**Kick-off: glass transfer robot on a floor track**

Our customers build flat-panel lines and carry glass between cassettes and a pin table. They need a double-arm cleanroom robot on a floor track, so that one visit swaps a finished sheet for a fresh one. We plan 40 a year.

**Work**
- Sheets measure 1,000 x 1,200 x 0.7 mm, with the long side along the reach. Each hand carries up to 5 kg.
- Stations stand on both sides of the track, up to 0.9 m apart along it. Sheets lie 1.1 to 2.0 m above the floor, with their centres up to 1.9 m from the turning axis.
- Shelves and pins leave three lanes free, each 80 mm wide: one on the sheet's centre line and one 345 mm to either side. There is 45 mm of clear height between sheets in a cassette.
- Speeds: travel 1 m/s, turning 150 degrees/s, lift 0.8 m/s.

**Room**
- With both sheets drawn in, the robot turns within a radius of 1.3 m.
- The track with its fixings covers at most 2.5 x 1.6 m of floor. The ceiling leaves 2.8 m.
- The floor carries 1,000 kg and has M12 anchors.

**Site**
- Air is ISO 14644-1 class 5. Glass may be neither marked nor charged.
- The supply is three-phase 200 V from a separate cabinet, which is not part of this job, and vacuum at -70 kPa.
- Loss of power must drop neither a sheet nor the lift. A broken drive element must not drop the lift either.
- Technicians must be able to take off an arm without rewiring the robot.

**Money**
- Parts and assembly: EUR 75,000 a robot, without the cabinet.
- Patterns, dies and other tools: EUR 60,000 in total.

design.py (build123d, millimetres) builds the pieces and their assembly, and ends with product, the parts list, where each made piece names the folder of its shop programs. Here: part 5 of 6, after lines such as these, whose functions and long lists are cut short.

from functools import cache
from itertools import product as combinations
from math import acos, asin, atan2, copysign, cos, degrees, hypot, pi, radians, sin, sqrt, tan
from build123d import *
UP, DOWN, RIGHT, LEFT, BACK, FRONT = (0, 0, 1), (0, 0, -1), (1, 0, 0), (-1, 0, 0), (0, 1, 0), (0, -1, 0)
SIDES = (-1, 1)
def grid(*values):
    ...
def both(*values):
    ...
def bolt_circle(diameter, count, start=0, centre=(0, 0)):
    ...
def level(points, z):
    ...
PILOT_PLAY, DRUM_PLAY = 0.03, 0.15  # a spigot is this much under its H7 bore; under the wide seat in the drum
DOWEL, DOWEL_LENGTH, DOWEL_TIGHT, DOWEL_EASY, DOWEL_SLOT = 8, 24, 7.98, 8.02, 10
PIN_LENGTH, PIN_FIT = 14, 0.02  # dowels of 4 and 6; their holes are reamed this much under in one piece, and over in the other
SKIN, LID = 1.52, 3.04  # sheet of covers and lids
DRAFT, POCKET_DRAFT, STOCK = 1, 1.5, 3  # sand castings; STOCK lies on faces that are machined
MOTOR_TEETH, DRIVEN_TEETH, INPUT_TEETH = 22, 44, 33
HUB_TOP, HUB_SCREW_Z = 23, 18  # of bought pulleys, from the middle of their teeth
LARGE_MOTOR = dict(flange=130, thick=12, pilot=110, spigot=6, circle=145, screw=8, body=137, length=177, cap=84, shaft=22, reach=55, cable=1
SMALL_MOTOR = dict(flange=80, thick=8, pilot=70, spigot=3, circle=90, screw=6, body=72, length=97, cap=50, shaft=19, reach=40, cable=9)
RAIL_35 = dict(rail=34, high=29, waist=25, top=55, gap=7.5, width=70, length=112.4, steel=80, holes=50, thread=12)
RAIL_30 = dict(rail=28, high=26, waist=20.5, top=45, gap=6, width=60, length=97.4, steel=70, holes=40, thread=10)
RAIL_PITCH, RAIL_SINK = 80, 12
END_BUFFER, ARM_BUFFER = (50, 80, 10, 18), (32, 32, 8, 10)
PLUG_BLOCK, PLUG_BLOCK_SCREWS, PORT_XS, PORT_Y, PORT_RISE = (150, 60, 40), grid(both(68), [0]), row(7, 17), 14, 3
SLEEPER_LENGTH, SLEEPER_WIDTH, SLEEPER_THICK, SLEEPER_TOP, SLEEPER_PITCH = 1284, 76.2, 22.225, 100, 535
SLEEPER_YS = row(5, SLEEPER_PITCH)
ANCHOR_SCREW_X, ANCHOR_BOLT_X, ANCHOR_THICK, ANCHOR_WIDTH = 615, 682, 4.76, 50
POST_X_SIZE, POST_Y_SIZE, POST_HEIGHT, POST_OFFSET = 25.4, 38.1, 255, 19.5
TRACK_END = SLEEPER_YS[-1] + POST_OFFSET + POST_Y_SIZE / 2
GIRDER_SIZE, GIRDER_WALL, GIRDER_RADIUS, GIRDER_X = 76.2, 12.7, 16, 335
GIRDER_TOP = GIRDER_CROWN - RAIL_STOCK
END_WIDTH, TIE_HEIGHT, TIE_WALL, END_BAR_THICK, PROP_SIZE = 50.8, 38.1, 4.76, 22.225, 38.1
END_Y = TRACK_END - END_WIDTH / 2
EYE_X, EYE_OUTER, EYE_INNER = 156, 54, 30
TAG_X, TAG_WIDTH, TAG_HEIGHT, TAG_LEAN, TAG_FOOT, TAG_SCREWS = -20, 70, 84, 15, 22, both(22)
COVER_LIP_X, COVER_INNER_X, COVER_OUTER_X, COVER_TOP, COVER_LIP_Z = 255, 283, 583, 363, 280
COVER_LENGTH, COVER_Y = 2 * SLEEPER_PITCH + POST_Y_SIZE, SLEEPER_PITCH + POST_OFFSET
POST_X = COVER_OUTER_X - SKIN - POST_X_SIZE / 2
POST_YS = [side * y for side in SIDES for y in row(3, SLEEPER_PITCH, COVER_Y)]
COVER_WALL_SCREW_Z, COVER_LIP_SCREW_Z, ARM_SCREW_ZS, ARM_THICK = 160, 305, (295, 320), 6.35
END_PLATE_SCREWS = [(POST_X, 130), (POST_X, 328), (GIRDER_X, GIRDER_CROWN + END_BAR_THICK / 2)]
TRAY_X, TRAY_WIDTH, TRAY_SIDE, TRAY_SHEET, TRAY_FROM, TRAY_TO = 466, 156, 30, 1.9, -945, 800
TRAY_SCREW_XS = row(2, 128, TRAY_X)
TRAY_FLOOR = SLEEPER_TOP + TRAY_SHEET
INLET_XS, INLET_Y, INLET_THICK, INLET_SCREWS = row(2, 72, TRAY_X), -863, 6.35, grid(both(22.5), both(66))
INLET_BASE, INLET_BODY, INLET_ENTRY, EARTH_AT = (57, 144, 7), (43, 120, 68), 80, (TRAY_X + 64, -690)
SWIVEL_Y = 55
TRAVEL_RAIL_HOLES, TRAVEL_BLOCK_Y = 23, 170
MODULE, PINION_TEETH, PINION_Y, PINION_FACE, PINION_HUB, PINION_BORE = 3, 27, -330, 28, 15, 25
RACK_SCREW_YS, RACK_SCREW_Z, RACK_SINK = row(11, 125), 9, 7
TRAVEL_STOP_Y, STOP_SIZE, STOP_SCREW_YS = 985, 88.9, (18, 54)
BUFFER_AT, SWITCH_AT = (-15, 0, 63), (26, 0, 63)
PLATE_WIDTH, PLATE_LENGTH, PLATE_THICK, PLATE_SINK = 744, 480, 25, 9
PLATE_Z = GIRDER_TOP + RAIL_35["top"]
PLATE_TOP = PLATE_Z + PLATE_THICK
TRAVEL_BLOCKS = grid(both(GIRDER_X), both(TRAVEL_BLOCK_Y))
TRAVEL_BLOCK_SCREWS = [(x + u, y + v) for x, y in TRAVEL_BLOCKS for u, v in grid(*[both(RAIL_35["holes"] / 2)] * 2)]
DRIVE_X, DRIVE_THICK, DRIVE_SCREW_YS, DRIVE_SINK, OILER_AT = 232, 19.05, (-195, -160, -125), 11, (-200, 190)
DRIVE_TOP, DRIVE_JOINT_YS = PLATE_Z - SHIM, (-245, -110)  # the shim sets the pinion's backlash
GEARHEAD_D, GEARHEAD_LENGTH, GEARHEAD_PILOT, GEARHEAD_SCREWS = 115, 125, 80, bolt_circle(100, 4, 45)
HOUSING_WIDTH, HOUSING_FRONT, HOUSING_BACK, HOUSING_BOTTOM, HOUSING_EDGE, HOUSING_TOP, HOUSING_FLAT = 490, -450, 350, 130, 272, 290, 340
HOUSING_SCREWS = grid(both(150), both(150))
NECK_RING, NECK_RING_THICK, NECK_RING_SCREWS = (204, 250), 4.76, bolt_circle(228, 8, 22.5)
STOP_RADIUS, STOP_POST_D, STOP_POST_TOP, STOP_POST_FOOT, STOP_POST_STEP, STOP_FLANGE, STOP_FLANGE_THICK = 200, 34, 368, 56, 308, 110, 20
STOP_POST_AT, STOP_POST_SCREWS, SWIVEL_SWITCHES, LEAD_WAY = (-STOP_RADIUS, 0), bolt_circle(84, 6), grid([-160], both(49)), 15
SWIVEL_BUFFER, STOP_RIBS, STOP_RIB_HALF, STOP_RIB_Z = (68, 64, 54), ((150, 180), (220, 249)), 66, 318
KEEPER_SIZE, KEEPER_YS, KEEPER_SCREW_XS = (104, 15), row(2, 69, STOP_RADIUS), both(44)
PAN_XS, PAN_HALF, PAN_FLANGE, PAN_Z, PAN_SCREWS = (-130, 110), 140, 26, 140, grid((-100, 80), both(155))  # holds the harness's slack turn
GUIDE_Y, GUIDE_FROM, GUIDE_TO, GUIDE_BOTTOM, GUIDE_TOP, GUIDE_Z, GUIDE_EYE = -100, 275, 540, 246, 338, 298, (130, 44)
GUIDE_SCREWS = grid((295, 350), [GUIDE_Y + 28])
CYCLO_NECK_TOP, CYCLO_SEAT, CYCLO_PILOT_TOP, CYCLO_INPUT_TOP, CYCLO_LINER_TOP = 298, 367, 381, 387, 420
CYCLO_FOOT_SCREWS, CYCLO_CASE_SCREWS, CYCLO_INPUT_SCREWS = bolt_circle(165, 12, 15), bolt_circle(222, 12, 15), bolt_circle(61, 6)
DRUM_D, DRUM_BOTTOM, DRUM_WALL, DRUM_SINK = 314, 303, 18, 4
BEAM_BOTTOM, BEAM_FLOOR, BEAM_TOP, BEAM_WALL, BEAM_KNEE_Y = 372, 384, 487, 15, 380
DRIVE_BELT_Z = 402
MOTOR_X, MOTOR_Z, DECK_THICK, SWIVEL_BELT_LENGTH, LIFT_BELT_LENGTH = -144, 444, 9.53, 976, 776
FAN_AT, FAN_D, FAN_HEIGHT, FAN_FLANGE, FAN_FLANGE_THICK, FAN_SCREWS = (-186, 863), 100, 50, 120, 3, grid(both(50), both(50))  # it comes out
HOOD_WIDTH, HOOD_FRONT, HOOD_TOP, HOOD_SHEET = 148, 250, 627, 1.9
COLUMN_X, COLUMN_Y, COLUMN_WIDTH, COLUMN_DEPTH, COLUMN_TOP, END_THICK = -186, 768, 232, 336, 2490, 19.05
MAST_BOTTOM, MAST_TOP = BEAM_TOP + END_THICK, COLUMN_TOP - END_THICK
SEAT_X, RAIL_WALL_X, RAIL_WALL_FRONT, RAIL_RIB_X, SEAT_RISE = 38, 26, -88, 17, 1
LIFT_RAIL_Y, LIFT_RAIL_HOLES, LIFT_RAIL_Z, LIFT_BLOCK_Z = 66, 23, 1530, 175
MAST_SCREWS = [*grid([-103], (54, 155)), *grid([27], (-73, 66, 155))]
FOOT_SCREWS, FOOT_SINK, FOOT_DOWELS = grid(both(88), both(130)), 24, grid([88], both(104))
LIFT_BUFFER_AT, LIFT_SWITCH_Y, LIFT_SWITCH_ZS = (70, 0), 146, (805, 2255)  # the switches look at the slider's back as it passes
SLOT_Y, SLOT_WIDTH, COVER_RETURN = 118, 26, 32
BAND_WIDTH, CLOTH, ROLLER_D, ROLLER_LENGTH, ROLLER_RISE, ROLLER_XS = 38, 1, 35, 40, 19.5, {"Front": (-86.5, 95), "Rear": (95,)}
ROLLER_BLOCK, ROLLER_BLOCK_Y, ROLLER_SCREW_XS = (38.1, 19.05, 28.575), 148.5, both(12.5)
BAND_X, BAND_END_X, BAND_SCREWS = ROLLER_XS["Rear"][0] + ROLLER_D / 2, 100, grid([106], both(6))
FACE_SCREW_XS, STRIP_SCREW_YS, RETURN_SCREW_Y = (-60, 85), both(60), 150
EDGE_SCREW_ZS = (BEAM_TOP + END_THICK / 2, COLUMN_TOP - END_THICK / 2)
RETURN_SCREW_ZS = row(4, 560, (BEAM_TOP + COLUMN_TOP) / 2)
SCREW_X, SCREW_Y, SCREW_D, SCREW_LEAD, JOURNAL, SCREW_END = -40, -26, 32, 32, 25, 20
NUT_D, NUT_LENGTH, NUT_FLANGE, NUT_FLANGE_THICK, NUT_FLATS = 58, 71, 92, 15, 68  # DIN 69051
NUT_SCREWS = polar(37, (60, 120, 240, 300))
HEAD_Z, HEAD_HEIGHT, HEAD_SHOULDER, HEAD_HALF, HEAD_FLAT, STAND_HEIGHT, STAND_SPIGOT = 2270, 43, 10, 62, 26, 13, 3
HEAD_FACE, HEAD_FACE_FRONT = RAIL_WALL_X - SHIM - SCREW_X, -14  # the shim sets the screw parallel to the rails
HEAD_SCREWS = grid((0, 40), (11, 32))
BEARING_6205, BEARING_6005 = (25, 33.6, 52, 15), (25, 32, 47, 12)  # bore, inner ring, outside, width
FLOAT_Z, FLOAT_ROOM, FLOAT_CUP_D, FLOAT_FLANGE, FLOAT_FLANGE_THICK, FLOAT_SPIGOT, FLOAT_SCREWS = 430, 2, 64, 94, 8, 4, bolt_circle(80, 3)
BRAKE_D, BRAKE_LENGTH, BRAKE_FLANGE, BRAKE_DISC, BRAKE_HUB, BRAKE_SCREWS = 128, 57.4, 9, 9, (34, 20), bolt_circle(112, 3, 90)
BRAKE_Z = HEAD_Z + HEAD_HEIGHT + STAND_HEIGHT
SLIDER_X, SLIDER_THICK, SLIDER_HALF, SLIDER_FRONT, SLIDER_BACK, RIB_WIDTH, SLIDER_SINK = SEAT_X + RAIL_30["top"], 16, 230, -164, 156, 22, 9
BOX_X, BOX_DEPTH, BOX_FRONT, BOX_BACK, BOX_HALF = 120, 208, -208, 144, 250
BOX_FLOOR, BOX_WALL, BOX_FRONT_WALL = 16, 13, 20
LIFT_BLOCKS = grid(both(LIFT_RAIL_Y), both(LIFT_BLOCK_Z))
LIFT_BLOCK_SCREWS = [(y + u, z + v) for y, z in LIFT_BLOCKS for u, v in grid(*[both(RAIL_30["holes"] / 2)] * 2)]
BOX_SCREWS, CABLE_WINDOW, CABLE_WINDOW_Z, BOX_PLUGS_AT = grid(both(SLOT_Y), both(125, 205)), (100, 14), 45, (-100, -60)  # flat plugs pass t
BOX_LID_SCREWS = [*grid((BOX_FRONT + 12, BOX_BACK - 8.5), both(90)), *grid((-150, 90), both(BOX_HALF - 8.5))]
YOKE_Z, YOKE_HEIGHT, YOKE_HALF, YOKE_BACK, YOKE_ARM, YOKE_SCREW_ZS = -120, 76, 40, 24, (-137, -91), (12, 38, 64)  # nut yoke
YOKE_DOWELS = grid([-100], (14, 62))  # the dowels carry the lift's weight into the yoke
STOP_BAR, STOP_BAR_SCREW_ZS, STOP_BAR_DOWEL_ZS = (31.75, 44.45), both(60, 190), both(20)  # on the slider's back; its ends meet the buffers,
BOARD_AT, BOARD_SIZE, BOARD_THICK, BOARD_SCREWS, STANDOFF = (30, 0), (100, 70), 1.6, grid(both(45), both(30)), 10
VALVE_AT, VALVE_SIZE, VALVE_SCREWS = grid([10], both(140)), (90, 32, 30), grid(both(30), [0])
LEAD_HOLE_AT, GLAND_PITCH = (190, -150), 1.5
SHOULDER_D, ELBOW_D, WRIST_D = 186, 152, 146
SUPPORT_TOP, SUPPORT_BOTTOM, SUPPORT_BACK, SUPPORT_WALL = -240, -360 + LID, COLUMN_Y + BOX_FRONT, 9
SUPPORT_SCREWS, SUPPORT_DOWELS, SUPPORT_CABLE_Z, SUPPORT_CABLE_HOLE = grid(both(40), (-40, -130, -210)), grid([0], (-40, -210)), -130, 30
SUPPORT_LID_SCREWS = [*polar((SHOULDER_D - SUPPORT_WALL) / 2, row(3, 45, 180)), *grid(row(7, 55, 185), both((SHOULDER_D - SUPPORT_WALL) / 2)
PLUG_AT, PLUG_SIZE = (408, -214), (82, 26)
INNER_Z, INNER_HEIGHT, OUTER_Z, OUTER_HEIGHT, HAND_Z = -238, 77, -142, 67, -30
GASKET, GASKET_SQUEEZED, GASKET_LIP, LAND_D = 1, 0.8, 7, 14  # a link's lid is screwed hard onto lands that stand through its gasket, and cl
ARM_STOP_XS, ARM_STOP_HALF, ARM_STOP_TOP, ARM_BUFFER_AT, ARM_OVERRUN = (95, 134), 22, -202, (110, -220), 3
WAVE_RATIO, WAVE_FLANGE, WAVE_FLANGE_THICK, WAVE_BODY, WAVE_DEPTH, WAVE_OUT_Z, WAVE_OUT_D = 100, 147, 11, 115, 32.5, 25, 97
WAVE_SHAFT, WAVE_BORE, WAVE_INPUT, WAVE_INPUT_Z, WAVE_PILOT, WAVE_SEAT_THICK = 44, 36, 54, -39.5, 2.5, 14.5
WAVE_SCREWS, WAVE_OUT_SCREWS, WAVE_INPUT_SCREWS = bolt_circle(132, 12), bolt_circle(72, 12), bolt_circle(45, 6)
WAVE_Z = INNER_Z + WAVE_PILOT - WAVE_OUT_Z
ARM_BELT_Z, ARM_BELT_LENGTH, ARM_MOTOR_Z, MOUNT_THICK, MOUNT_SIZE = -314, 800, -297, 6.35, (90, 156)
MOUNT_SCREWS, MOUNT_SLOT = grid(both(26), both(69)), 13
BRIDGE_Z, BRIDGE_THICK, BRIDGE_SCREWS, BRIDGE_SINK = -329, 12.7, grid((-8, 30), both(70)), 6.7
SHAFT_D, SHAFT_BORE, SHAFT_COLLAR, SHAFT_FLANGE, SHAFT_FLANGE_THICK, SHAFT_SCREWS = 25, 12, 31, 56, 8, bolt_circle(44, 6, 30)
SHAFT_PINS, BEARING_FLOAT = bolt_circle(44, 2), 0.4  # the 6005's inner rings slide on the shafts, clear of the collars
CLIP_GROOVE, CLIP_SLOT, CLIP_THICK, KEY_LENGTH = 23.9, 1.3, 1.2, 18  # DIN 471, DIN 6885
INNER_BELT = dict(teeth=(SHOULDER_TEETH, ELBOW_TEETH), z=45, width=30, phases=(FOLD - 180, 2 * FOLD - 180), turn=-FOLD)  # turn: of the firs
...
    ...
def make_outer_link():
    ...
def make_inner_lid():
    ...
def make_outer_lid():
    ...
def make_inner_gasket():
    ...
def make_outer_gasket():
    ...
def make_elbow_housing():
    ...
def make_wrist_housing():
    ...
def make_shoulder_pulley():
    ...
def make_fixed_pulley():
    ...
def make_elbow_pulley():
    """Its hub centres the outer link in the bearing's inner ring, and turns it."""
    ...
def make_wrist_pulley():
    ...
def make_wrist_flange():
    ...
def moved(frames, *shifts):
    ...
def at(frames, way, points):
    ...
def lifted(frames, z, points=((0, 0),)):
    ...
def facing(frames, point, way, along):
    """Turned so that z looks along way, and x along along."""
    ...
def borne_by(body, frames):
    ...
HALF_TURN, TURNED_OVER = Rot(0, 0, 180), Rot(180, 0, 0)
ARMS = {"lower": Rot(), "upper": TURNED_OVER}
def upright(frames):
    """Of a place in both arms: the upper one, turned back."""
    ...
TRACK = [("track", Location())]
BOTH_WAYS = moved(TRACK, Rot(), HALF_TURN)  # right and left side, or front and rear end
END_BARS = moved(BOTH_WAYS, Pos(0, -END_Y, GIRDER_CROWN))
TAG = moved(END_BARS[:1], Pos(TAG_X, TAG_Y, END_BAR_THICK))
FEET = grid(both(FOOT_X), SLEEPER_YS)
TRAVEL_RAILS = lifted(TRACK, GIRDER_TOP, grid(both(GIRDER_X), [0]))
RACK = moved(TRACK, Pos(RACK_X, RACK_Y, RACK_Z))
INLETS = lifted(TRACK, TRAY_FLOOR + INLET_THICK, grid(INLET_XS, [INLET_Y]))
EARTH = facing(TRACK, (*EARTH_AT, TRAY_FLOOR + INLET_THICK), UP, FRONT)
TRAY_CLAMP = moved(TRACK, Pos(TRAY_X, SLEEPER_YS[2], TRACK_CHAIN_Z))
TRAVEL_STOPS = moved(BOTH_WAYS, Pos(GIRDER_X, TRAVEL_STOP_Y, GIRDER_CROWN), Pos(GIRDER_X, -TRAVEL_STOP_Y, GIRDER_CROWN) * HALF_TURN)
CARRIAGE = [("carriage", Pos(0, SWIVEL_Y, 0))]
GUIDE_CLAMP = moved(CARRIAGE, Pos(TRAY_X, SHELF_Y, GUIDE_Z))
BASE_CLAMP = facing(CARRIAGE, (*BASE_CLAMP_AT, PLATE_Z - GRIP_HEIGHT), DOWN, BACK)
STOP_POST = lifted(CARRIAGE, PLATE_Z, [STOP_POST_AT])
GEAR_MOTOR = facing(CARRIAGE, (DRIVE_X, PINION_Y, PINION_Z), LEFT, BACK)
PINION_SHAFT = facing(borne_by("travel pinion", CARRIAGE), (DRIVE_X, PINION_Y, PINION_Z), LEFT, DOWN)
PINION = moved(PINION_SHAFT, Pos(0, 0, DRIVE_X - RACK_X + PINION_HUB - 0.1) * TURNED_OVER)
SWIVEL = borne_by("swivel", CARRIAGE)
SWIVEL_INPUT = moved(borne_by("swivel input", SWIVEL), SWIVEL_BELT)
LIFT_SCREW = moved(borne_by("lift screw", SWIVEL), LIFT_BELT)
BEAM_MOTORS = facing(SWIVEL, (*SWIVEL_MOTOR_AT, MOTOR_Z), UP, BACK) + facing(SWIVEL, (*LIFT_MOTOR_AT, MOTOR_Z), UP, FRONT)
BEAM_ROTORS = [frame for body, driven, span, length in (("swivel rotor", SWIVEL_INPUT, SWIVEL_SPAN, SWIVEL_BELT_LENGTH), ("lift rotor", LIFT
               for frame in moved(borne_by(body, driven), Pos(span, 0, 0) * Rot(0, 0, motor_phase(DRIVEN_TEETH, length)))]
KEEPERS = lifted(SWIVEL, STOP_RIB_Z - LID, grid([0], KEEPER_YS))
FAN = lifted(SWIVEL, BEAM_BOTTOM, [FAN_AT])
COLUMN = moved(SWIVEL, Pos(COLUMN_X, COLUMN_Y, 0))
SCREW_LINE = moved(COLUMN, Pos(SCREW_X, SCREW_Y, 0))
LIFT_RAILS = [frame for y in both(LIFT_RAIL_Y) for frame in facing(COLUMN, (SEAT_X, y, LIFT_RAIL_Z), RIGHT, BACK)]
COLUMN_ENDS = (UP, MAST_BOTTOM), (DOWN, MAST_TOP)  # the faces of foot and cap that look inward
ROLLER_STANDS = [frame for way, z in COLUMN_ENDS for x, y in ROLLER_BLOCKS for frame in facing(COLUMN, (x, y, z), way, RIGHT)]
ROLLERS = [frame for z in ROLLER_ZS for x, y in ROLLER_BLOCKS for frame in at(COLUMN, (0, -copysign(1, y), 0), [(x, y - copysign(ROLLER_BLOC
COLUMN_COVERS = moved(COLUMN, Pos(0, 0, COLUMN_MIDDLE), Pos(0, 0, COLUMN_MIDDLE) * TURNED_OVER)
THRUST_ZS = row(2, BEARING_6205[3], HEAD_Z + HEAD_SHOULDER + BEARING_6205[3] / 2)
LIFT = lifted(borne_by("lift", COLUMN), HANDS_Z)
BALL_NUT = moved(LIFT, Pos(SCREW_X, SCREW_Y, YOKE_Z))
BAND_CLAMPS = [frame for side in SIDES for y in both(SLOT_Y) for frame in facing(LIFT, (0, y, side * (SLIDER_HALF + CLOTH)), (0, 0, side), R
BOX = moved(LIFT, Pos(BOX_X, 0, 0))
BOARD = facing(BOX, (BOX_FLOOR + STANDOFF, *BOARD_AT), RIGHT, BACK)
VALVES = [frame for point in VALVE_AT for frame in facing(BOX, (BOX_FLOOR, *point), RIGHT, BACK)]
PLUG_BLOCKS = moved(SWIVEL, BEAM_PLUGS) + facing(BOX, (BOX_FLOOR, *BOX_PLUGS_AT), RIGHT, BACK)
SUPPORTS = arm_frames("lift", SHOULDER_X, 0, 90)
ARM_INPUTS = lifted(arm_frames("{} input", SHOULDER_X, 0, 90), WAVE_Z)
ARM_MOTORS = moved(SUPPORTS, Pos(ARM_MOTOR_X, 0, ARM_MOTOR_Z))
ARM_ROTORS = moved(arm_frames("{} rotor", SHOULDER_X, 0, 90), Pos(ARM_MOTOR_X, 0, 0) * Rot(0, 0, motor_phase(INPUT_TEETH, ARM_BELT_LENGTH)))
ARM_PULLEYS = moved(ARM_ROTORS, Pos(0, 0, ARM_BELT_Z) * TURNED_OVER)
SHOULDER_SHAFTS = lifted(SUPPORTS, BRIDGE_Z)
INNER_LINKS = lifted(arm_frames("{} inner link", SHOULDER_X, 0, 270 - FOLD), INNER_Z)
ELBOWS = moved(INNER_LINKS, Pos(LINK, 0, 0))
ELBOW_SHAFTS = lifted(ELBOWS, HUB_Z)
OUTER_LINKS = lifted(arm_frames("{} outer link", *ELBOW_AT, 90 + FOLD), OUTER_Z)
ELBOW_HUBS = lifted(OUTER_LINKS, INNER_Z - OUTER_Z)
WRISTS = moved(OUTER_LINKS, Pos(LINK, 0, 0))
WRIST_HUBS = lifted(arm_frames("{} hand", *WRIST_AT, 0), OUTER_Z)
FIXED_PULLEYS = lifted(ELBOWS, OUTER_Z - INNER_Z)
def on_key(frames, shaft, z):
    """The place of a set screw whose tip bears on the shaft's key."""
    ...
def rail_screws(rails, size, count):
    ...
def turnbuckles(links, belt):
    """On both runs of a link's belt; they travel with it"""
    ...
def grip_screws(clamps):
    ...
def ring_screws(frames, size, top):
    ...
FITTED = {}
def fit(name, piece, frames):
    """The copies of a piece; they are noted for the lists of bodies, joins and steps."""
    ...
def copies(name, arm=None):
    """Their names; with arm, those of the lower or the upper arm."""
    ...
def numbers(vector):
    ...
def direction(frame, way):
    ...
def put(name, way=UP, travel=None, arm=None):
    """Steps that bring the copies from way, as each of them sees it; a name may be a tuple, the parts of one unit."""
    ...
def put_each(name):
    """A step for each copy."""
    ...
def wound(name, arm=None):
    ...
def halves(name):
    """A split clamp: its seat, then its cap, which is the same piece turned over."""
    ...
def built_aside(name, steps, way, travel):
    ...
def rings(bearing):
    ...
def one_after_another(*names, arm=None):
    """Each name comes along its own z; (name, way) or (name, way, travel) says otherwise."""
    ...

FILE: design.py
def arm_steps(arm):
    """A support with its drive, links and hand, built on the bench."""
    steps, up = lambda *names: one_after_another(*names, arm=arm), direction(SUPPORTS[list(ARMS).index(arm)], UP)
    down = [-v for v in up]
    reducer = steps((("Arm reducer housing", "Arm reducer input", "Arm reducer output"), UP), ("Input pulley", DOWN), "Input pulley screw")
    motor = steps("Motor mount", (("Arm motor", "Arm motor rotor"), UP), "Arm motor screw", "Arm motor pulley", "Arm pulley set screw")
    shaft = steps("Shoulder shaft", ("Shoulder pin", DOWN), ("Bridge", DOWN), "Shoulder shaft screw")
    wrist = steps("Wrist housing", (rings("Wrist roller"), UP), "Wrist ring screw", "Wrist seal", built_aside(f"{arm} wrist pulley", steps("Wrist pulley", "Wrist pin"), down, 60), "Wrist pulley screw",
                  "Wrist flange", "Wrist flange screw", "Hand pin")
    finger = steps("Finger", (("Cup fitting", "Vacuum cup"), UP), "Sheet sensor", "Sensor screw")
    return steps(
        "Arm support", "Support dowel", built_aside(f"{arm} reducer", reducer, up, 120), "Arm reducer screw", built_aside(f"{arm} motor", motor, down, 200), "Motor mount screw", wound("Arm motor belt", arm),
        built_aside(f"{arm} shoulder shaft", shaft, down, 220), "Bridge screw", ("Support lid", DOWN), "Support lid screw", "Hand hole plug", "Reach buffer",
        built_aside(f"{arm} inner link", steps("Inner link", (rings("Shoulder bearing"), DOWN)), up, 100), "Inner link screw", ("Shoulder sleeve", UP, 70), "Shoulder pulley", "Shoulder clamp",
        "Elbow shaft", "Elbow shaft screw", built_aside(f"{arm} elbow pulley", steps("Elbow pulley", (rings("Elbow bearing"), DOWN)), up, 140), wound("Inner belt", arm), "Inner tensioner",
        ("Elbow housing", UP, 100), "Elbow housing screw", (rings("Elbow roller"), UP, 90), "Elbow ring screw", ("Elbow seal", UP, 80), "Inner gasket", "Inner lid", "Inner lid screw",
        "Outer link", "Outer link screw", "Elbow pulley screw", ("Elbow sleeve", UP, 120), "Fixed pulley", "Elbow clamp",
        built_aside(f"{arm} wrist", wrist, up, 100), "Wrist housing screw", wound("Outer belt", arm), "Outer tensioner", "Outer gasket", "Outer lid", "Outer lid screw",
        "Hand bracket", "Hand screw", "Vacuum manifold", "Manifold screw", built_aside(f"{arm} fingers", finger, up, 60), "Finger clamp", "Finger screw", "Finger clamp screw")


def column_end_steps(name, half):
    """Foot or cap, with its buffer and its half of the bands' rollers."""
    stands = [step for k, pair in enumerate(zip(put_each("Roller block"), put_each("Band roller"))) if pair[0]["put"][0] in copies("Roller block", half)
              for step in built_aside(f"roller {k + 1}", list(pair), pair[0]["from"], 60)]
    return put(name) + one_after_another(stands, "Roller block screw", "Lift buffer", arm=half)


def order():
    steps = one_after_another
    drive = steps("Drive bracket", (("Travel motor", "Travel motor shaft"), UP), "Travel motor screw", "Pinion", "Pinion set screw", "Lubricator")
    carriage = steps("Carriage plate", ("Drive shim", DOWN), built_aside("travel drive", drive, DOWN, 160), "Drive bracket screw", "Base housing", "Housing screw", "Neck ring", "Neck ring screw",
                     ("Stop post", DOWN), "Stop post screw", "Swivel limit switch", "Cable guide", "Cable guide screw", ("Clamp shelf", BACK), "Clamp shelf screw",
                     (("Swivel reducer flange", "Swivel reducer case", "Swivel reducer input"), UP), "Reducer flange screw", "Cable bush", halves("Base clamp"), "Base clamp screw", ("Cable pan", DOWN), "Cable pan screw")
    motor = lambda half: steps("Motor deck", (("Large motor", "Large motor rotor"), UP), "Large motor screw", ("Large motor pulley", DOWN), "Large pulley set screw", arm=half)
    screw = steps((("Ball screw", "Ball nut"), UP), ("Nut yoke", UP, 1600), "Ball nut screw", "Yoke dowel", ("Screw head", UP, 120), "Head shim",
                  (rings("Thrust bearing"), UP, 100), ("Lock nut", UP, 70), ("Brake stand", UP, 70), put("Ball screw key", RIGHT, arm="upper"), (("Lift brake", "Lift brake disc"), UP), "Brake screw")
    lift_blocks = [{"put": [copy], "from": [0, 0, copysign(1, z)], "travel": 1400 if z > 0 else 400} for copy, (_, z) in zip(copies("Lift block"), LIFT_BLOCKS)]
    slider = steps("Lift stop", "Lift stop dowel", ("Slider", RIGHT), "Lift stop screw")
    column = steps("Mast", built_aside("ball screw", screw, UP, 2150), "Screw head screw", "Lift rail", "Lift rail screw", lift_blocks, "Lift limit switch",
                   built_aside("column foot", column_end_steps("Column foot", "lower"), DOWN, 140), "Mast foot screw", ("Bearing cup", DOWN, 120), "Bearing cup screw",
                   (rings("Floating bearing"), DOWN, 140), ("Ball screw circlip", DOWN, 120), put("Ball screw key", RIGHT, arm="lower"), ("Lift pulley", DOWN), "Lift pulley set screw",
                   built_aside("slider", slider, RIGHT, 80), "Lift block screw", "Yoke screw", wound("Lift chain"), "Lift chain screw")
    beam = steps("Beam", ("Swivel buffer", DOWN), ("Buffer keeper", DOWN), "Keeper screw", ("Filter fan", DOWN), "Fan screw")
    rail_end = (TRAVEL_RAIL_HOLES * RAIL_PITCH + RAIL_35["length"]) / 2 + 2
    blocks = [{"put": [copy], "path": [[0, copysign(rail_end, y) - y - SWIVEL_Y, 0], [0, 0, 100]]} for copy, (_, y) in zip(copies("Travel block"), TRAVEL_BLOCKS)]
    covers = [{"put": [copy], "path": [[0, 0, 2], [0, copysign(COVER_LENGTH + 20, place.position.Y), 0]]} for copy, (_, place) in zip(copies("Track cover"), FITTED["Track cover"][1])]
    lip_screws = [{"put": step["put"], "path": [numbers(Vector(step["from"]) * 14), [0, -2 * TRACK_END, 0]]} for step in put("Cover lip screw")]
    posts = [step for k, (post, arm) in enumerate(zip(put_each("Cover post"), put_each("Cover arm")))
             for step in built_aside(f"post {k + 1}", [post, arm, *put_each("Cover arm screw")[2 * k:2 * k + 2]], UP, 300)]
    lid = [{"group": "beam lid", "steps": steps("Beam lid", "Motor hood")}, {"put": ["@beam lid"], "path": [[0, -4, 0], [0, 0, 160]]}]
    return steps(
        "Sleeper", "Girder", "End tie", "End prop", "End bar", ("Foot nut", DOWN), ("Levelling foot", DOWN), "Anchor bracket", "Bracket bolt", "Eye bolt", "Tag plate", "Tag screw",
        "Travel rail", "Travel rail screw", ("Rack", LEFT), "Rack screw", blocks, "Travel stop", "Travel stop screw", "Travel buffer", "Travel limit switch",
        "Cable tray", "Tray screw", "Inlet plate", "Inlet plate screw", "Inlet socket", "Signal socket", "Socket screw", "Earth terminal", "Earth washer", "Earth screw",
        built_aside("carriage", carriage, UP, 300), "Travel block screw", wound("Track chain"), halves("Tray clamp"), "Tray clamp screw", halves("Guide clamp"), "Guide clamp screw",
        posts, "Post screw",
        built_aside("beam", beam, UP, 200), "Beam screw", "Swivel pulley", "Swivel pulley screw", wound("Swivel belt"), steps("Plug block", "Plug block screw", arm="lower"),
        "Column dowel", built_aside("column", column, UP, 200), "Column screw", wound("Lift belt"),
        built_aside("column cap", column_end_steps("Column cap", "upper"), UP, 120), "Column cap screw", wound("Front band"), wound("Rear band"), "Band clamp", "Band clamp screw",
        ("Column strip", RIGHT), "Column strip screw", ("Front column cover", UP), ("Rear column cover", DOWN), "Column cover screw", "Cover return screw",
        built_aside("swivel motor", motor("lower"), UP, 160), built_aside("lift motor", motor("upper"), UP, 160), "Deck screw", lid, "Beam lid screw", ("Lift box", RIGHT), "Lift box screw",
        *(built_aside(f"{arm} arm", arm_steps(arm), FRONT, 60) for arm in ARMS), "Support screw",
        steps("Plug block", "Plug block screw", arm="upper"), "Cable gland", "Standoff", "Valve board", "Board screw", "Vacuum valve", "Valve screw", "Port plug", ("Box lid", RIGHT), "Box lid screw",
        covers, "Track cover screw", lip_screws, "End plate", "End plate screw")


if __name__ == "__main__":
    post_screws, arm_face = grid([POST_X], POST_YS, [SLEEPER_TOP - SLEEPER_THICK]), POST_X - POST_X_SIZE / 2 - ARM_THICK
    plate_screws = [frame for side in SIDES for frame in at(BOTH_WAYS, (0, side, 0), [(x, side * (TRACK_END + SKIN), z) for x, z in END_PLATE_SCREWS])]
    cover_heights = [z - COLUMN_MIDDLE for z in EDGE_SCREW_ZS], [z - COLUMN_MIDDLE for z in RETURN_SCREW_ZS]
    slider_face, box_wall = SLIDER_X + SLIDER_THICK, BOX_FRONT + BOX_FRONT_WALL
    end_buffer, limit_switch, column_cover = make_buffer(END_BUFFER), make_limit_switch(), make_column_cover()
    track_clamp, socket = make_track_clamp(), make_inlet_socket()
    chain_screws = [frame for side, x, z, frames in zip(SIDES, LIFT_CHAIN_XS, LIFT_CHAIN_ZS, (COLUMN, borne_by("lift", COLUMN)))
                    for frame in at(frames, (-side, 0, 0), [(x - side * CLOTH, LIFT_CHAIN_Y, z + up) for up in CHAIN_SCREW_ZS])]
    inner_6005, outer_6005 = make_ball_ring(BEARING_6005, False), make_ball_ring(BEARING_6005, True)
    inner_6205, outer_6205 = make_ball_ring(BEARING_6205, False), make_ball_ring(BEARING_6205, True)

    assembly = Compound(children=[
        *fit("Sleeper", make_sleeper(), lifted(TRACK, SLEEPER_TOP, grid([0], SLEEPER_YS))),  # Sleeper
        *fit("Girder", make_girder(), moved(BOTH_WAYS, Pos(GIRDER_X, 0, SLEEPER_TOP))),  # Girder
        *fit("End tie", make_end_tie(), moved(BOTH_WAYS, Pos(0, -END_Y, SLEEPER_TOP))),  # End tie
        *fit("End prop", make_end_prop(), lifted(BOTH_WAYS, SLEEPER_TOP + TIE_HEIGHT, grid(both(EYE_X), [-END_Y]))),  # End prop
        *fit("End bar", make_end_bar(), END_BARS),  # End bar
        *fit("Eye bolt", make_eye_bolt(), lifted(END_BARS, END_BAR_THICK, grid(both(EYE_X), [0]))),  # Eye bolt
        *fit("Tag plate", make_tag_plate(), TAG),  # Tag plate
        *fit("Tag screw", button_screw(4, 8), at(TAG, UP, grid(TAG_SCREWS, [0], [SKIN]))),  # Tag screw
        *fit("Levelling foot", make_levelling_foot(), lifted(TRACK, 0, FEET)),  # Levelling foot
        *fit("Foot nut", make_foot_nut(), lifted(TRACK, SLEEPER_TOP - SLEEPER_THICK - 10, FEET)),  # Foot nut
        *fit("Anchor bracket", make_anchor_bracket(), lifted(BOTH_WAYS, 0, grid([0], SLEEPER_YS))),  # Anchor bracket
        *fit("Bracket bolt", hexagon_bolt(25), at(BOTH_WAYS, UP, grid([ANCHOR_SCREW_X], SLEEPER_YS, [SLEEPER_TOP + ANCHOR_THICK]))),  # Bracket bolt
        *fit("Cover post", make_cover_post(), lifted(BOTH_WAYS, SLEEPER_TOP, grid([POST_X], POST_YS))),  # Cover post
        *fit("Post screw", cap_screw(8, 40), at(BOTH_WAYS, DOWN, post_screws)),  # Post screw
        *fit("Cover arm", make_cover_arm(), lifted(BOTH_WAYS, 0, grid([0], POST_YS))),  # Cover arm
        *fit("Cover arm screw", cap_screw(5, 16), at(BOTH_WAYS, LEFT, grid([arm_face], POST_YS, ARM_SCREW_ZS))),  # Cover arm screw
        *fit("Track cover", make_track_cover(), lifted(BOTH_WAYS, 0, grid([0], both(COVER_Y)))),  # Track cover
        *fit("Track cover screw", button_screw(5, 10), at(BOTH_WAYS, RIGHT, grid([COVER_OUTER_X], POST_YS, [COVER_WALL_SCREW_Z]))),  # Track cover screw
        *fit("Cover lip screw", button_screw(5, 8), at(BOTH_WAYS, LEFT, grid([COVER_LIP_X], POST_YS, [COVER_LIP_SCREW_Z]))),  # Cover lip screw
        *fit("End plate", make_end_plate(), lifted(BOTH_WAYS, 0, grid([0], both(TRACK_END + SKIN / 2)))),  # End plate
        *fit("End plate screw", button_screw(5, 10), plate_screws),  # End plate screw
        *fit("Cable tray", make_cable_tray(), moved(TRACK, Pos(TRAY_X, 0, SLEEPER_TOP))),  # Cable tray
        *fit("Tray screw", button_screw(6, 12), at(TRACK, UP, grid(TRAY_SCREW_XS, SLEEPER_YS[3:4], [TRAY_FLOOR]))),  # Tray screw
        *fit("Tray clamp", track_clamp, moved(TRAY_CLAMP, Rot(), TURNED_OVER)),  # Tray clamp
        *fit("Tray clamp screw", cap_screw(6, 40), grip_screws(TRAY_CLAMP)),  # Tray clamp screw
        *fit("Track chain", make_track_chain(), moved(TRACK, Pos(TRAY_X, 0, 0))),  # Track chain
        *fit("Inlet plate", make_inlet_plate(), lifted(TRACK, TRAY_FLOOR)),  # Inlet plate
        *fit("Inlet plate screw", button_screw(6, 20), at(TRACK, UP, grid(TRAY_SCREW_XS, SLEEPER_YS[1:2], [TRAY_FLOOR + INLET_THICK]))),  # Inlet plate screw
        *fit("Inlet socket", socket, INLETS[1:]),  # Inlet socket
        *fit("Signal socket", socket, INLETS[:1]),  # Signal socket
        *fit("Socket screw", cap_screw(5, 12), at(INLETS, UP, level(INLET_SCREWS, INLET_BASE[2]))),  # Socket screw
        *fit("Earth terminal", make_ring_terminal(), EARTH),  # Earth terminal
        *fit("Earth washer", make_toothed_washer(), lifted(EARTH, TERMINAL_THICK)),  # Earth washer
        *fit("Earth screw", button_screw(5, 6), lifted(EARTH, TERMINAL_THICK + WASHER_THICK)),  # Earth screw
        *fit("Travel rail", make_rail(RAIL_35, TRAVEL_RAIL_HOLES), TRAVEL_RAILS),  # Travel rail
        *fit("Travel rail screw", cap_screw(8, 30), rail_screws(TRAVEL_RAILS, RAIL_35, TRAVEL_RAIL_HOLES)),  # Travel rail screw
        *fit("Rack", make_rack(), RACK),  # Rack
        *fit("Rack screw", cap_screw(6, 30), at(RACK, LEFT, grid([RACK_SINK], RACK_SCREW_YS, [RACK_SCREW_Z]))),  # Rack screw
        *fit("Travel stop", make_stop_block(), TRAVEL_STOPS),  # Travel stop
        *fit("Travel stop screw", cap_screw(12, 100), at(TRAVEL_STOPS, UP, grid([0], STOP_SCREW_YS, [STOP_SIZE]))),  # Travel stop screw
        *fit("Travel buffer", end_buffer, at(TRAVEL_STOPS, FRONT, [BUFFER_AT])),  # Travel buffer
        *fit("Travel limit switch", limit_switch, at(TRAVEL_STOPS[:2], FRONT, [SWITCH_AT])),  # Travel limit switch

        *fit("Travel block", make_guide_block(RAIL_35), lifted(CARRIAGE, GIRDER_TOP, TRAVEL_BLOCKS)),  # Travel block
        *fit("Carriage plate", make_carriage_plate(), lifted(CARRIAGE, PLATE_Z)),  # Carriage plate
        *fit("Travel block screw", cap_screw(8, 25), at(CARRIAGE, UP, level(TRAVEL_BLOCK_SCREWS, PLATE_TOP - PLATE_SINK))),  # Travel block screw
        *fit("Drive bracket", make_drive_bracket(), moved(CARRIAGE, Pos(DRIVE_X, 0, 0))),  # Drive bracket
        *fit("Drive shim", make_drive_shim(), moved(CARRIAGE, Pos(DRIVE_X, 0, DRIVE_TOP))),  # Drive shim
        *fit("Drive bracket screw", cap_screw(10, 35), at(CARRIAGE, UP, grid([DRIVE_X + DRIVE_THICK / 2], DRIVE_SCREW_YS, [PLATE_TOP - DRIVE_SINK]))),  # Drive bracket screw
        *fit("Travel motor", make_gear_motor_case(), GEAR_MOTOR),  # Travel motor
        *fit("Travel motor shaft", make_gear_motor_shaft(), PINION_SHAFT),  # Travel motor shaft
        *fit("Travel motor screw", cap_screw(10, 35), at(GEAR_MOTOR, DOWN, level(GEARHEAD_SCREWS, -DRIVE_THICK))),  # Travel motor screw
        *fit("Pinion", make_pinion(), PINION),  # Pinion
        *fit("Pinion set screw", set_screw(), on_key(PINION, PINION_BORE, PINION_HUB / 2)),  # Pinion set screw
        *fit("Lubricator", make_lubricator(), at(CARRIAGE, LEFT, [(DRIVE_X, *OILER_AT)])),  # Lubricator
        *fit("Base housing", make_base_housing(), CARRIAGE),  # Base housing
        *fit("Housing screw", cap_screw(8, 40), at(CARRIAGE, DOWN, level(HOUSING_SCREWS, PLATE_Z))),  # Housing screw
        *fit("Neck ring", make_neck_ring(), lifted(CARRIAGE, HOUSING_TOP)),  # Neck ring
        *fit("Neck ring screw", button_screw(4, 12), lifted(CARRIAGE, HOUSING_TOP + NECK_RING_THICK, NECK_RING_SCREWS)),  # Neck ring screw
        *fit("Stop post", make_stop_post(), STOP_POST),  # Stop post
        *fit("Stop post screw", cap_screw(12, 40), at(STOP_POST, DOWN, level(STOP_POST_SCREWS, -STOP_FLANGE_THICK))),  # Stop post screw
        *fit("Swivel limit switch", limit_switch, lifted(CARRIAGE, HOUSING_TOP, SWIVEL_SWITCHES)),  # Swivel limit switch

        *fit("Cable guide", make_cable_guide(), CARRIAGE),  # Cable guide
        *fit("Cable guide screw", button_screw(6, 12), at(CARRIAGE, UP, level(GUIDE_SCREWS, PLATE_TOP + LID))),  # Cable guide screw
        *fit("Clamp shelf", make_clamp_shelf(), GUIDE_CLAMP),  # Clamp shelf
        *fit("Clamp shelf screw", cap_screw(6, 20), at(CARRIAGE, FRONT, [(TRAY_X + x, GUIDE_Y, GUIDE_Z + z) for x, z in SHELF_SCREWS])),  # Clamp shelf screw
        *fit("Guide clamp", track_clamp, moved(GUIDE_CLAMP, Rot(), TURNED_OVER)),  # Guide clamp
        *fit("Guide clamp screw", cap_screw(6, 40), grip_screws(GUIDE_CLAMP)),  # Guide clamp screw
        *fit("Base clamp", track_clamp, moved(BASE_CLAMP, Rot(), TURNED_OVER)),  # Base clamp
        *fit("Base clamp screw", cap_screw(6, 40), grip_screws(BASE_CLAMP)),  # Base clamp screw
        *fit("Cable pan", make_cable_pan(), CARRIAGE),  # Cable pan
        *fit("Cable pan screw", button_screw(5, 10), at(CARRIAGE, DOWN, level(PAN_SCREWS, PLATE_Z - SKIN))),  # Cable pan screw
        *fit("Swivel reducer flange", make_cyclo_flange(), CARRIAGE),  # Swivel reducer flange
        *fit("Reducer flange screw", cap_screw(12, 45), at(CARRIAGE, DOWN, level(CYCLO_FOOT_SCREWS, PLATE_Z))),  # Reducer flange screw
        *fit("Cable bush", make_cable_bush(), lifted(CARRIAGE, CYCLO_LINER_TOP)),  # Cable bush

        *fit("Swivel reducer case", make_cyclo_case(), SWIVEL),  # Swivel reducer case
        *fit("Swivel reducer input", make_cyclo_input(), SWIVEL_INPUT),  # Swivel reducer input
        *fit("Beam", make_beam(), SWIVEL),  # Beam
        *fit("Beam screw", cap_screw(10, 30), at(SWIVEL, UP, level(CYCLO_CASE_SCREWS, BEAM_FLOOR - DRUM_SINK))),  # Beam screw
        *fit("Swivel buffer", make_swivel_buffer(), lifted(SWIVEL, STOP_RIB_Z, [(0, STOP_RADIUS)])),  # Swivel buffer
        *fit("Buffer keeper", make_buffer_keeper(), KEEPERS),  # Buffer keeper
        *fit("Keeper screw", button_screw(5, 12), at(KEEPERS, DOWN, grid(KEEPER_SCREW_XS, [0], [0]))),  # Keeper screw
        *fit("Swivel pulley", make_swivel_pulley(), lifted(SWIVEL_INPUT, CYCLO_INPUT_TOP)),  # Swivel pulley
        *fit("Swivel pulley screw", cap_screw(5, 16), at(SWIVEL_INPUT, UP, level(CYCLO_INPUT_SCREWS, CYCLO_INPUT_TOP + SWIVEL_PULLEY_WEB))),  # Swivel pulley screw
        *fit("Swivel belt", make_belt(DRIVEN_TEETH, SWIVEL_BELT_LENGTH), moved(SWIVEL, SWIVEL_BELT * Pos(0, 0, DRIVE_BELT_Z))),  # Swivel belt
        *fit("Lift belt", make_belt(DRIVEN_TEETH, LIFT_BELT_LENGTH), moved(SWIVEL, LIFT_BELT * Pos(0, 0, DRIVE_BELT_Z))),  # Lift belt
        *fit("Plug block", make_plug_block(), PLUG_BLOCKS),  # Plug block
        *fit("Plug block screw", cap_screw(5, 50), at(PLUG_BLOCKS, UP, level(PLUG_BLOCK_SCREWS, PLUG_BLOCK[2]))),  # Plug block screw
        *fit("Motor deck", make_motor_deck(), lifted(SWIVEL, MOTOR_Z - DECK_THICK, (SWIVEL_MOTOR_AT, LIFT_MOTOR_AT))),  # Motor deck
        *fit("Deck screw", cap_screw(8, 25), at(SWIVEL, UP, level(DECK_SCREWS, MOTOR_Z))),  # Deck screw
        *fit("Large motor", make_motor_case(LARGE_MOTOR), BEAM_MOTORS),  # Large motor
        *fit("Large motor rotor", make_motor_rotor(LARGE_MOTOR), lifted(BEAM_ROTORS, MOTOR_Z)),  # Large motor rotor
        *fit("Large motor screw", cap_screw(8, 20), at(BEAM_MOTORS, UP, level(motor_screws(LARGE_MOTOR), LARGE_MOTOR["thick"]))),  # Large motor screw
        *fit("Large motor pulley", make_stock_pulley(MOTOR_TEETH, LARGE_MOTOR["shaft"]), lifted(BEAM_ROTORS, DRIVE_BELT_Z)),  # Large motor pulley
        *fit("Large pulley set screw", set_screw(), on_key(BEAM_ROTORS, LARGE_MOTOR["shaft"], DRIVE_BELT_Z + HUB_SCREW_Z)),  # Large pulley set screw
        *fit("Filter fan", make_fan(), FAN),  # Filter fan
        *fit("Fan screw", button_screw(4, 12), at(FAN, DOWN, level(FAN_SCREWS, -FAN_FLANGE_THICK))),  # Fan screw
        *fit("Beam lid", make_beam_lid(), lifted(SWIVEL, BEAM_TOP)),  # Beam lid
        *fit("Motor hood", make_motor_hood(), moved(SWIVEL, Pos(MOTOR_X, HOOD_FRONT, BEAM_TOP + LID))),  # Motor hood
        *fit("Beam lid screw", button_screw(8, 16), at(SWIVEL, UP, level(beam_lid_screws(), BEAM_TOP + LID))),  # Beam lid screw

        *fit("Column foot", make_column_foot(), lifted(COLUMN, BEAM_TOP)),  # Column foot
        *fit("Column dowel", dowel(), lifted(COLUMN, BEAM_TOP - DOWEL_LENGTH / 2, FOOT_DOWELS)),  # Column dowel
        *fit("Column screw", cap_screw(16, 110), at(COLUMN, DOWN, level(FOOT_SCREWS, BEAM_BOTTOM + FOOT_SINK))),  # Column screw
        *fit("Mast", make_mast(), COLUMN),  # Mast
        *fit("Lift chain", make_lift_chain(), moved(COLUMN, Pos(0, LIFT_CHAIN_Y, 0))),  # Lift chain
        *fit("Lift chain screw", button_screw(5, 8), chain_screws),  # Lift chain screw
        *fit("Mast foot screw", cap_screw(10, 30), at(COLUMN, DOWN, level(MAST_SCREWS, BEAM_TOP + 11))),  # Mast foot screw
        *fit("Column cap", make_column_cap(), lifted(COLUMN, MAST_TOP)),  # Column cap
        *fit("Column cap screw", cap_screw(10, 30), at(COLUMN, UP, level(MAST_SCREWS, COLUMN_TOP - 11))),  # Column cap screw
        *fit("Lift rail", make_rail(RAIL_30, LIFT_RAIL_HOLES), LIFT_RAILS),  # Lift rail
        *fit("Lift rail screw", cap_screw(8, 30), rail_screws(LIFT_RAILS, RAIL_30, LIFT_RAIL_HOLES)),  # Lift rail screw
        *fit("Roller block", make_roller_block(), ROLLER_STANDS),  # Roller block
        *fit("Roller block screw", cap_screw(6, 40), at(ROLLER_STANDS, UP, grid(ROLLER_SCREW_XS, [0], [ROLLER_BLOCK[2]]))),  # Roller block screw
        *fit("Band roller", make_band_roller(), ROLLERS),  # Band roller
        *fit("Front band", make_band(ROLLER_XS["Front"]), moved(COLUMN, Pos(0, -SLOT_Y, 0))),  # Front band
        *fit("Rear band", make_band(ROLLER_XS["Rear"]), moved(COLUMN, Pos(0, SLOT_Y, 0))),  # Rear band
        *fit("Lift buffer", end_buffer, [frame for way, z in COLUMN_ENDS for frame in at(COLUMN, way, [(*LIFT_BUFFER_AT, z)])]),  # Lift buffer
        *fit("Lift limit switch", limit_switch, at(COLUMN, RIGHT, grid([SEAT_X - SEAT_RISE], [LIFT_SWITCH_Y], LIFT_SWITCH_ZS))),  # Lift limit switch
        *fit("Ball screw", make_ball_screw(), LIFT_SCREW),  # Ball screw
        *fit("Ball screw key", make_shaft_key(SCREW_END), moved(LIFT_SCREW, *(Pos(0, 0, z) for z in SCREW_KEY_ZS))),  # Ball screw key
        *fit("Screw head", make_screw_head(), lifted(SCREW_LINE, HEAD_Z)),  # Screw head
        *fit("Head shim", make_head_shim(), facing(SCREW_LINE, (HEAD_FACE, 0, HEAD_Z), RIGHT, BACK)),  # Head shim
        *fit("Screw head screw", cap_screw(8, 35), at(COLUMN, RIGHT, [(SEAT_X, SCREW_Y + y, HEAD_Z + z) for y, z in HEAD_SCREWS])),  # Screw head screw
        *fit("Thrust bearing inner ring", inner_6205, moved(LIFT_SCREW, *(Pos(0, 0, z) for z in THRUST_ZS))),  # Thrust bearing inner ring
        *fit("Thrust bearing outer ring", outer_6205, moved(SCREW_LINE, *(Pos(0, 0, z) for z in THRUST_ZS))),  # Thrust bearing outer ring
        *fit("Lock nut", make_lock_nut(), lifted(LIFT_SCREW, LOCK_NUT_Z)),  # Lock nut
        *fit("Brake stand", make_brake_stand(), lifted(SCREW_LINE, HEAD_Z + HEAD_HEIGHT)),  # Brake stand
        *fit("Lift brake", make_brake_body(), lifted(SCREW_LINE, BRAKE_Z)),  # Lift brake
        *fit("Lift brake disc", make_brake_disc(), lifted(LIFT_SCREW, BRAKE_Z)),  # Lift brake disc
        *fit("Brake screw", cap_screw(6, 90), at(SCREW_LINE, UP, level(BRAKE_SCREWS, BRAKE_Z + BRAKE_LENGTH))),  # Brake screw
        *fit("Bearing cup", make_bearing_cup(), lifted(SCREW_LINE, BEAM_TOP)),  # Bearing cup
        *fit("Bearing cup screw", cap_screw(6, 20), at(SCREW_LINE, DOWN, level(FLOAT_SCREWS, BEAM_TOP - FLOAT_FLANGE_THICK))),  # Bearing cup screw
        *fit("Floating bearing inner ring", inner_6205, lifted(LIFT_SCREW, FLOAT_Z)),  # Floating bearing inner ring
        *fit("Floating bearing outer ring", outer_6205, lifted(SCREW_LINE, FLOAT_Z)),  # Floating bearing outer ring
        *fit("Ball screw circlip", make_circlip(), lifted(LIFT_SCREW, FLOAT_Z - CLIP_THICK)),  # Ball screw circlip
        *fit("Lift pulley", make_stock_pulley(DRIVEN_TEETH, SCREW_END), lifted(LIFT_SCREW, DRIVE_BELT_Z)),  # Lift pulley
        *fit("Lift pulley set screw", set_screw(), on_key(LIFT_SCREW, SCREW_END, DRIVE_BELT_Z + HUB_SCREW_Z)),  # Lift pulley set screw
        *fit("Front column cover", column_cover, COLUMN_COVERS[:1]),  # Front column cover
        *fit("Rear column cover", column_cover, COLUMN_COVERS[1:]),  # Rear column cover
        *fit("Column cover screw", button_screw(4, 10), at(COLUMN_COVERS, FRONT, grid(FACE_SCREW_XS, [-COLUMN_DEPTH / 2], cover_heights[0]))),  # Column cover screw
        *fit("Cover return screw", button_screw(4, 8), at(COLUMN_COVERS, LEFT, grid([-COLUMN_WIDTH / 2], [-RETURN_SCREW_Y], cover_heights[1]))),  # Cover return screw
        *fit("Column strip", make_column_strip(), COLUMN_COVERS[:1]),  # Column strip
        *fit("Column strip screw", button_screw(4, 25), at(COLUMN, RIGHT, grid([COLUMN_WIDTH / 2], STRIP_SCREW_YS, EDGE_SCREW_ZS))),  # Column strip screw

        *fit("Lift block", make_guide_block(RAIL_30), [frame for y, z in LIFT_BLOCKS for frame in facing(LIFT, (SEAT_X, y, z), RIGHT, BACK)]),  # Lift block
        *fit("Slider", make_slider(), LIFT),  # Slider
        *fit("Lift block screw", cap_screw(8, 16), at(LIFT, RIGHT, [(slider_face - SLIDER_SINK, y, z) for y, z in LIFT_BLOCK_SCREWS])),  # Lift block screw
        *fit("Nut yoke", make_nut_yoke(), lifted(LIFT, YOKE_Z)),  # Nut yoke
        *fit("Yoke dowel", dowel(), at(LIFT, RIGHT, [(SLIDER_X - DOWEL_LENGTH / 2, y, YOKE_Z + z) for y, z in YOKE_DOWELS])),  # Yoke dowel
        *fit("Lift stop", make_lift_stop(), LIFT),  # Lift stop
        *fit("Lift stop dowel", dowel(), at(LIFT, RIGHT, grid([SLIDER_X - DOWEL_LENGTH / 2], [0], STOP_BAR_DOWEL_ZS))),  # Lift stop dowel
        *fit("Lift stop screw", cap_screw(10, 25), at(LIFT, RIGHT, grid([slider_face - 10], [0], STOP_BAR_SCREW_ZS))),  # Lift stop screw
        *fit("Band clamp", make_band_clamp(), BAND_CLAMPS),  # Band clamp
        *fit("Band clamp screw", cap_screw(4, 12), at(BAND_CLAMPS, UP, level(BAND_SCREWS, LID))),  # Band clamp screw
        *fit("Yoke screw", cap_screw(10, 35), at(LIFT, RIGHT, [(slider_face, -SLOT_Y, YOKE_Z + z) for z in YOKE_SCREW_ZS])),  # Yoke screw
        *fit("Ball nut", make_ball_nut(), BALL_NUT),  # Ball nut
        *fit("Ball nut screw", cap_screw(8, 30), at(BALL_NUT, DOWN, level(NUT_SCREWS, -NUT_FLANGE_THICK))),  # Ball nut screw
        *fit("Lift box", make_lift_box(), BOX),  # Lift box
        *fit("Lift box screw", cap_screw(8, 35), at(BOX, RIGHT, [(BOX_FLOOR, y, z) for y, z in BOX_SCREWS])),  # Lift box screw
        *fit("Cable gland", make_gland(), at(BOX, DOWN, [(*LEAD_HOLE_AT, (LEAD_HOLE_AT[0] - 6) * tan(radians(DRAFT)) - BOX_HALF)])),  # Cable gland
        *fit("Standoff", make_standoff(), lifted(BOARD, -STANDOFF, BOARD_SCREWS)),  # Standoff
        *fit("Valve board", make_valve_board(), BOARD),  # Valve board
        *fit("Board screw", cap_screw(3, 6), at(BOARD, UP, level(BOARD_SCREWS, BOARD_THICK))),  # Board screw
        *fit("Vacuum valve", make_valve(), VALVES),  # Vacuum valve
        *fit("Port plug", make_port_plug(), at(VALVES[:1], LEFT, [(-VALVE_SIZE[0] / 2, -7, VALVE_SIZE[2] / 2)])),  # Port plug
        *fit("Valve screw", cap_screw(4, 40), at(VALVES, UP, level(VALVE_SCREWS, VALVE_SIZE[2]))),  # Valve screw
        *fit("Box lid", make_box_lid(), moved(BOX, Pos(BOX_DEPTH, 0, 0))),  # Box lid
        *fit("Box lid screw", button_screw(4, 10), at(BOX, RIGHT, [(BOX_DEPTH + LID, y, z) for y, z in BOX_LID_SCREWS])),  # Box lid screw

        *fit("Arm support", make_arm_support(), SUPPORTS),  # Arm support
        *fit("Support dowel", dowel(), at(SUPPORTS, RIGHT, [(SUPPORT_BACK - DOWEL_LENGTH / 2, y, z) for y, z in SUPPORT_DOWELS])),  # Support dowel
        *fit("Support screw", cap_screw(10, 35), at(SUPPORTS, RIGHT, [(COLUMN_Y + box_wall, y, z) for y, z in SUPPORT_SCREWS])),  # Support screw
        *fit("Hand hole plug", make_plug(), moved(SUPPORTS, *(Location(Plane((PLUG_AT[0], side * SHOULDER_D / 2, PLUG_AT[1]), UP, (0, side, 0))) for side in SIDES))),  # Hand hole plug
        *fit("Reach buffer", make_buffer(ARM_BUFFER), moved(SUPPORTS, *(spots((0, side, 0), [(ARM_BUFFER_AT[0], side * ARM_STOP_HALF, ARM_BUFFER_AT[1])])[0] for side in SIDES))),  # Reach buffer
        *fit("Support lid", make_support_lid(), lifted(SUPPORTS, SUPPORT_BOTTOM - LID)),  # Support lid
        *fit("Support lid screw", button_screw(4, 10), at(SUPPORTS, DOWN, level(SUPPORT_LID_SCREWS, SUPPORT_BOTTOM - LID))),  # Support lid screw
        *fit("Arm reducer housing", make_wave_housing(), lifted(SUPPORTS, WAVE_Z)),  # Arm reducer housing
        *fit("Arm reducer input", make_wave_input(), ARM_INPUTS),  # Arm reducer input
        *fit("Arm reducer output", make_wave_output(), lifted(INNER_LINKS, WAVE_Z - INNER_Z)),  # Arm reducer output
        *fit("Arm reducer screw", cap_screw(5, 25), at(SUPPORTS, UP, level(WAVE_SCREWS, WAVE_Z + WAVE_FLANGE_THICK))),  # Arm reducer screw
        *fit("Input pulley", make_input_pulley(), lifted(ARM_INPUTS, WAVE_INPUT_Z)),  # Input pulley
        *fit("Input pulley screw", cap_screw(4, 10), at(ARM_INPUTS, DOWN, level(WAVE_INPUT_SCREWS, WAVE_INPUT_Z - INPUT_WEB))),  # Input pulley screw
        *fit("Motor mount", make_motor_mount(), ARM_MOTORS),  # Motor mount
        *fit("Motor mount screw", cap_screw(6, 20), at(ARM_MOTORS, DOWN, level(MOUNT_SCREWS, -MOUNT_THICK))),  # Motor mount screw
        *fit("Arm motor", make_motor_case(SMALL_MOTOR), ARM_MOTORS),  # Arm motor
        *fit("Arm motor rotor", make_motor_rotor(SMALL_MOTOR), lifted(ARM_ROTORS, ARM_MOTOR_Z)),  # Arm motor rotor
        *fit("Arm motor screw", cap_screw(6, 14), at(ARM_MOTORS, UP, level(motor_screws(SMALL_MOTOR), SMALL_MOTOR["thick"]))),  # Arm motor screw
        *fit("Arm motor pulley", make_stock_pulley(MOTOR_TEETH, SMALL_MOTOR["shaft"]), ARM_PULLEYS),  # Arm motor pulley
        *fit("Arm pulley set screw", set_screw(), on_key(ARM_PULLEYS, SMALL_MOTOR["shaft"], HUB_SCREW_Z)),  # Arm pulley set screw
        *fit("Arm motor belt", make_belt(INPUT_TEETH, ARM_BELT_LENGTH), lifted(SUPPORTS, ARM_BELT_Z)),  # Arm motor belt
        *fit("Bridge", make_bridge(), SHOULDER_SHAFTS),  # Bridge
        *fit("Bridge screw", cap_screw(6, 30), at(SHOULDER_SHAFTS, DOWN, level(BRIDGE_SCREWS, -BRIDGE_THICK))),  # Bridge screw
        *fit("Shoulder shaft", make_shoulder_shaft(), SHOULDER_SHAFTS),  # Shoulder shaft
        *fit("Shoulder shaft screw", cap_screw(6, 14), at(SHOULDER_SHAFTS, DOWN, level(SHAFT_SCREWS, BRIDGE_SINK - BRIDGE_THICK))),  # Shoulder shaft screw
        *fit("Shoulder bearing inner ring", inner_6005, lifted(SHOULDER_SHAFTS, SHOULDER_SHAFT["bearing"])),  # Shoulder bearing inner ring
        *fit("Shoulder bearing outer ring", outer_6005, lifted(INNER_LINKS, HUB_Z - HUB_LIP - BEARING_6005[3])),  # Shoulder bearing outer ring
        *fit("Shoulder sleeve", make_shoulder_sleeve(), lifted(SHOULDER_SHAFTS, sleeve_level(SHOULDER_SHAFT))),  # Shoulder sleeve
        *fit("Shoulder pin", dowel(6, PIN_LENGTH), lifted(SHOULDER_SHAFTS, -PIN_LENGTH / 2, SHAFT_PINS)),  # Shoulder pin
        *fit("Shoulder pulley", make_shoulder_pulley(), lifted(SUPPORTS, INNER_Z)),  # Shoulder pulley
        *fit("Shoulder clamp", make_shoulder_clamp(), lifted(SUPPORTS, INNER_Z + pulley_face(INNER_BELT)[1] - CLAMP_HEADS - CLAMP_LENGTH)),  # Shoulder clamp

        *fit("Inner link", make_inner_link(), INNER_LINKS),  # Inner link
        *fit("Inner link screw", cap_screw(5, 25), at(INNER_LINKS, UP, level(WAVE_OUT_SCREWS, HUB_Z - HUB_SINK))),  # Inner link screw
        *fit("Inner belt", make_link_belt(INNER_BELT), upright(lifted(INNER_LINKS, INNER_BELT["z"]))),  # Inner belt
        *fit("Inner tensioner", make_tensioner(INNER_BELT), turnbuckles(INNER_LINKS, INNER_BELT)),  # Inner tensioner
        *fit("Inner gasket", make_inner_gasket(), lifted(INNER_LINKS, INNER_HEIGHT)),  # Inner gasket
        *fit("Inner lid", make_inner_lid(), lifted(INNER_LINKS, INNER_HEIGHT + GASKET_SQUEEZED)),  # Inner lid
        *fit("Inner lid screw", button_screw(4, 12), at(INNER_LINKS, UP, level(INNER_LID_SCREWS, INNER_HEIGHT + GASKET_SQUEEZED + LID))),  # Inner lid screw
        *fit("Elbow shaft", make_elbow_shaft(), ELBOW_SHAFTS),  # Elbow shaft
        *fit("Elbow shaft screw", cap_screw(5, 20), at(ELBOW_SHAFTS, UP, level(SHAFT_SCREWS, SHAFT_FLANGE_THICK))),  # Elbow shaft screw
        *fit("Elbow bearing inner ring", inner_6005, lifted(ELBOW_SHAFTS, ELBOW_SHAFT["bearing"])),  # Elbow bearing inner ring
        *fit("Elbow bearing outer ring", outer_6005, lifted(ELBOW_HUBS, HUB_Z + ELBOW_SHAFT["bearing"])),  # Elbow bearing outer ring
        *fit("Elbow pulley", make_elbow_pulley(), ELBOW_HUBS),  # Elbow pulley
        *fit("Elbow housing", make_elbow_housing(), ELBOWS),  # Elbow housing
        *fit("Elbow housing screw", cap_screw(5, 25), at(ELBOWS, UP, level(ELBOW_SCREWS, ELBOW_TOP - 6))),  # Elbow housing screw
        *fit("Elbow roller outer ring", make_roller_ring(ELBOW_RING, True), lifted(ELBOWS, ELBOW_RING_Z)),  # Elbow roller outer ring
        *fit("Elbow roller inner ring", make_roller_ring(ELBOW_RING, False), lifted(ELBOW_HUBS, ELBOW_RING_Z)),  # Elbow roller inner ring
        *fit("Elbow ring screw", cap_screw(5, 20), ring_screws(ELBOWS, ELBOW_RING, ELBOW_FACE)),  # Elbow ring screw
        *fit("Elbow seal", make_seal(ELBOW_NECK, ELBOW_RING["outside"]), lifted(ELBOWS, ELBOW_FACE)),  # Elbow seal
        *fit("Fixed pulley", make_fixed_pulley(), FIXED_PULLEYS),  # Fixed pulley
        *fit("Elbow sleeve", make_elbow_sleeve(), lifted(ELBOW_SHAFTS, sleeve_level(ELBOW_SHAFT))),  # Elbow sleeve
        *fit("Elbow clamp", make_elbow_clamp(), lifted(FIXED_PULLEYS, pulley_face(OUTER_BELT)[1] - CLAMP_LENGTH)),  # Elbow clamp

        *fit("Outer link", make_outer_link(), OUTER_LINKS),  # Outer link
        *fit("Outer link screw", cap_screw(5, 35), at(OUTER_LINKS, UP, level(bolt_circle(ELBOW_RING["inner"], 8), ELBOW_HUB_Z))),  # Outer link screw
        *fit("Elbow pulley screw", cap_screw(5, 30), at(OUTER_LINKS, UP, level(ELBOW_HUB_SCREWS, ELBOW_HUB_Z))),  # Elbow pulley screw
        *fit("Outer belt", make_link_belt(OUTER_BELT), upright(lifted(OUTER_LINKS, OUTER_BELT["z"]))),  # Outer belt
        *fit("Outer tensioner", make_tensioner(OUTER_BELT), turnbuckles(OUTER_LINKS, OUTER_BELT)),  # Outer tensioner
        *fit("Outer gasket", make_outer_gasket(), lifted(OUTER_LINKS, OUTER_HEIGHT)),  # Outer gasket
        *fit("Outer lid", make_outer_lid(), lifted(OUTER_LINKS, OUTER_HEIGHT + GASKET_SQUEEZED)),  # Outer lid
        *fit("Outer lid screw", button_screw(4, 12), at(OUTER_LINKS, UP, level(OUTER_LID_SCREWS, OUTER_HEIGHT + GASKET_SQUEEZED + LID))),  # Outer lid screw
        *fit("Wrist housing", make_wrist_housing(), WRISTS),  # Wrist housing
        *fit("Wrist housing screw", cap_screw(4, 25), at(WRISTS, UP, level(WRIST_SCREWS, WRIST_TOP))),  # Wrist housing screw
        *fit("Wrist roller outer ring", make_roller_ring(WRIST_RING, True), lifted(WRISTS, WRIST_RING_Z)),  # Wrist roller outer ring
        *fit("Wrist roller inner ring", make_roller_ring(WRIST_RING, False), lifted(WRIST_HUBS, WRIST_RING_Z)),  # Wrist roller inner ring
        *fit("Wrist ring screw", cap_screw(4, 20), ring_screws(WRISTS, WRIST_RING, WRIST_FACE)),  # Wrist ring screw

        *fit("Wrist seal", make_seal(FLANGE_D - PILOT_PLAY, WRIST_RING["outside"]), lifted(WRISTS, WRIST_FACE)),  # Wrist seal
        *fit("Wrist pulley", make_wrist_pulley(), WRIST_HUBS),  # Wrist pulley
        *fit("Wrist pulley screw", cap_screw(4, 30), at(WRIST_HUBS, DOWN, level(bolt_circle(WRIST_RING["inner"], 8), WRIST_RING_Z - WRIST_WEB))),  # Wrist pulley screw
        *fit("Wrist pin", dowel(4, PIN_LENGTH), lifted(WRIST_HUBS, (WRIST_RING_Z + WRIST_FACE - PIN_LENGTH) / 2, WRIST_PINS)),  # Wrist pin
        *fit("Wrist flange", make_wrist_flange(), WRIST_HUBS),  # Wrist flange
        *fit("Wrist flange screw", cap_screw(4, 16), at(WRIST_HUBS, UP, level(bolt_circle(WRIST_RING["inner"], 8), FLANGE_TOP - FLANGE_SINK))),  # Wrist flange screw
        *fit("Hand pin", dowel(6, PIN_LENGTH), lifted(WRIST_HUBS, FLANGE_TOP - PIN_LENGTH / 2, [FLANGE_PIN_AT])),  # Hand pin
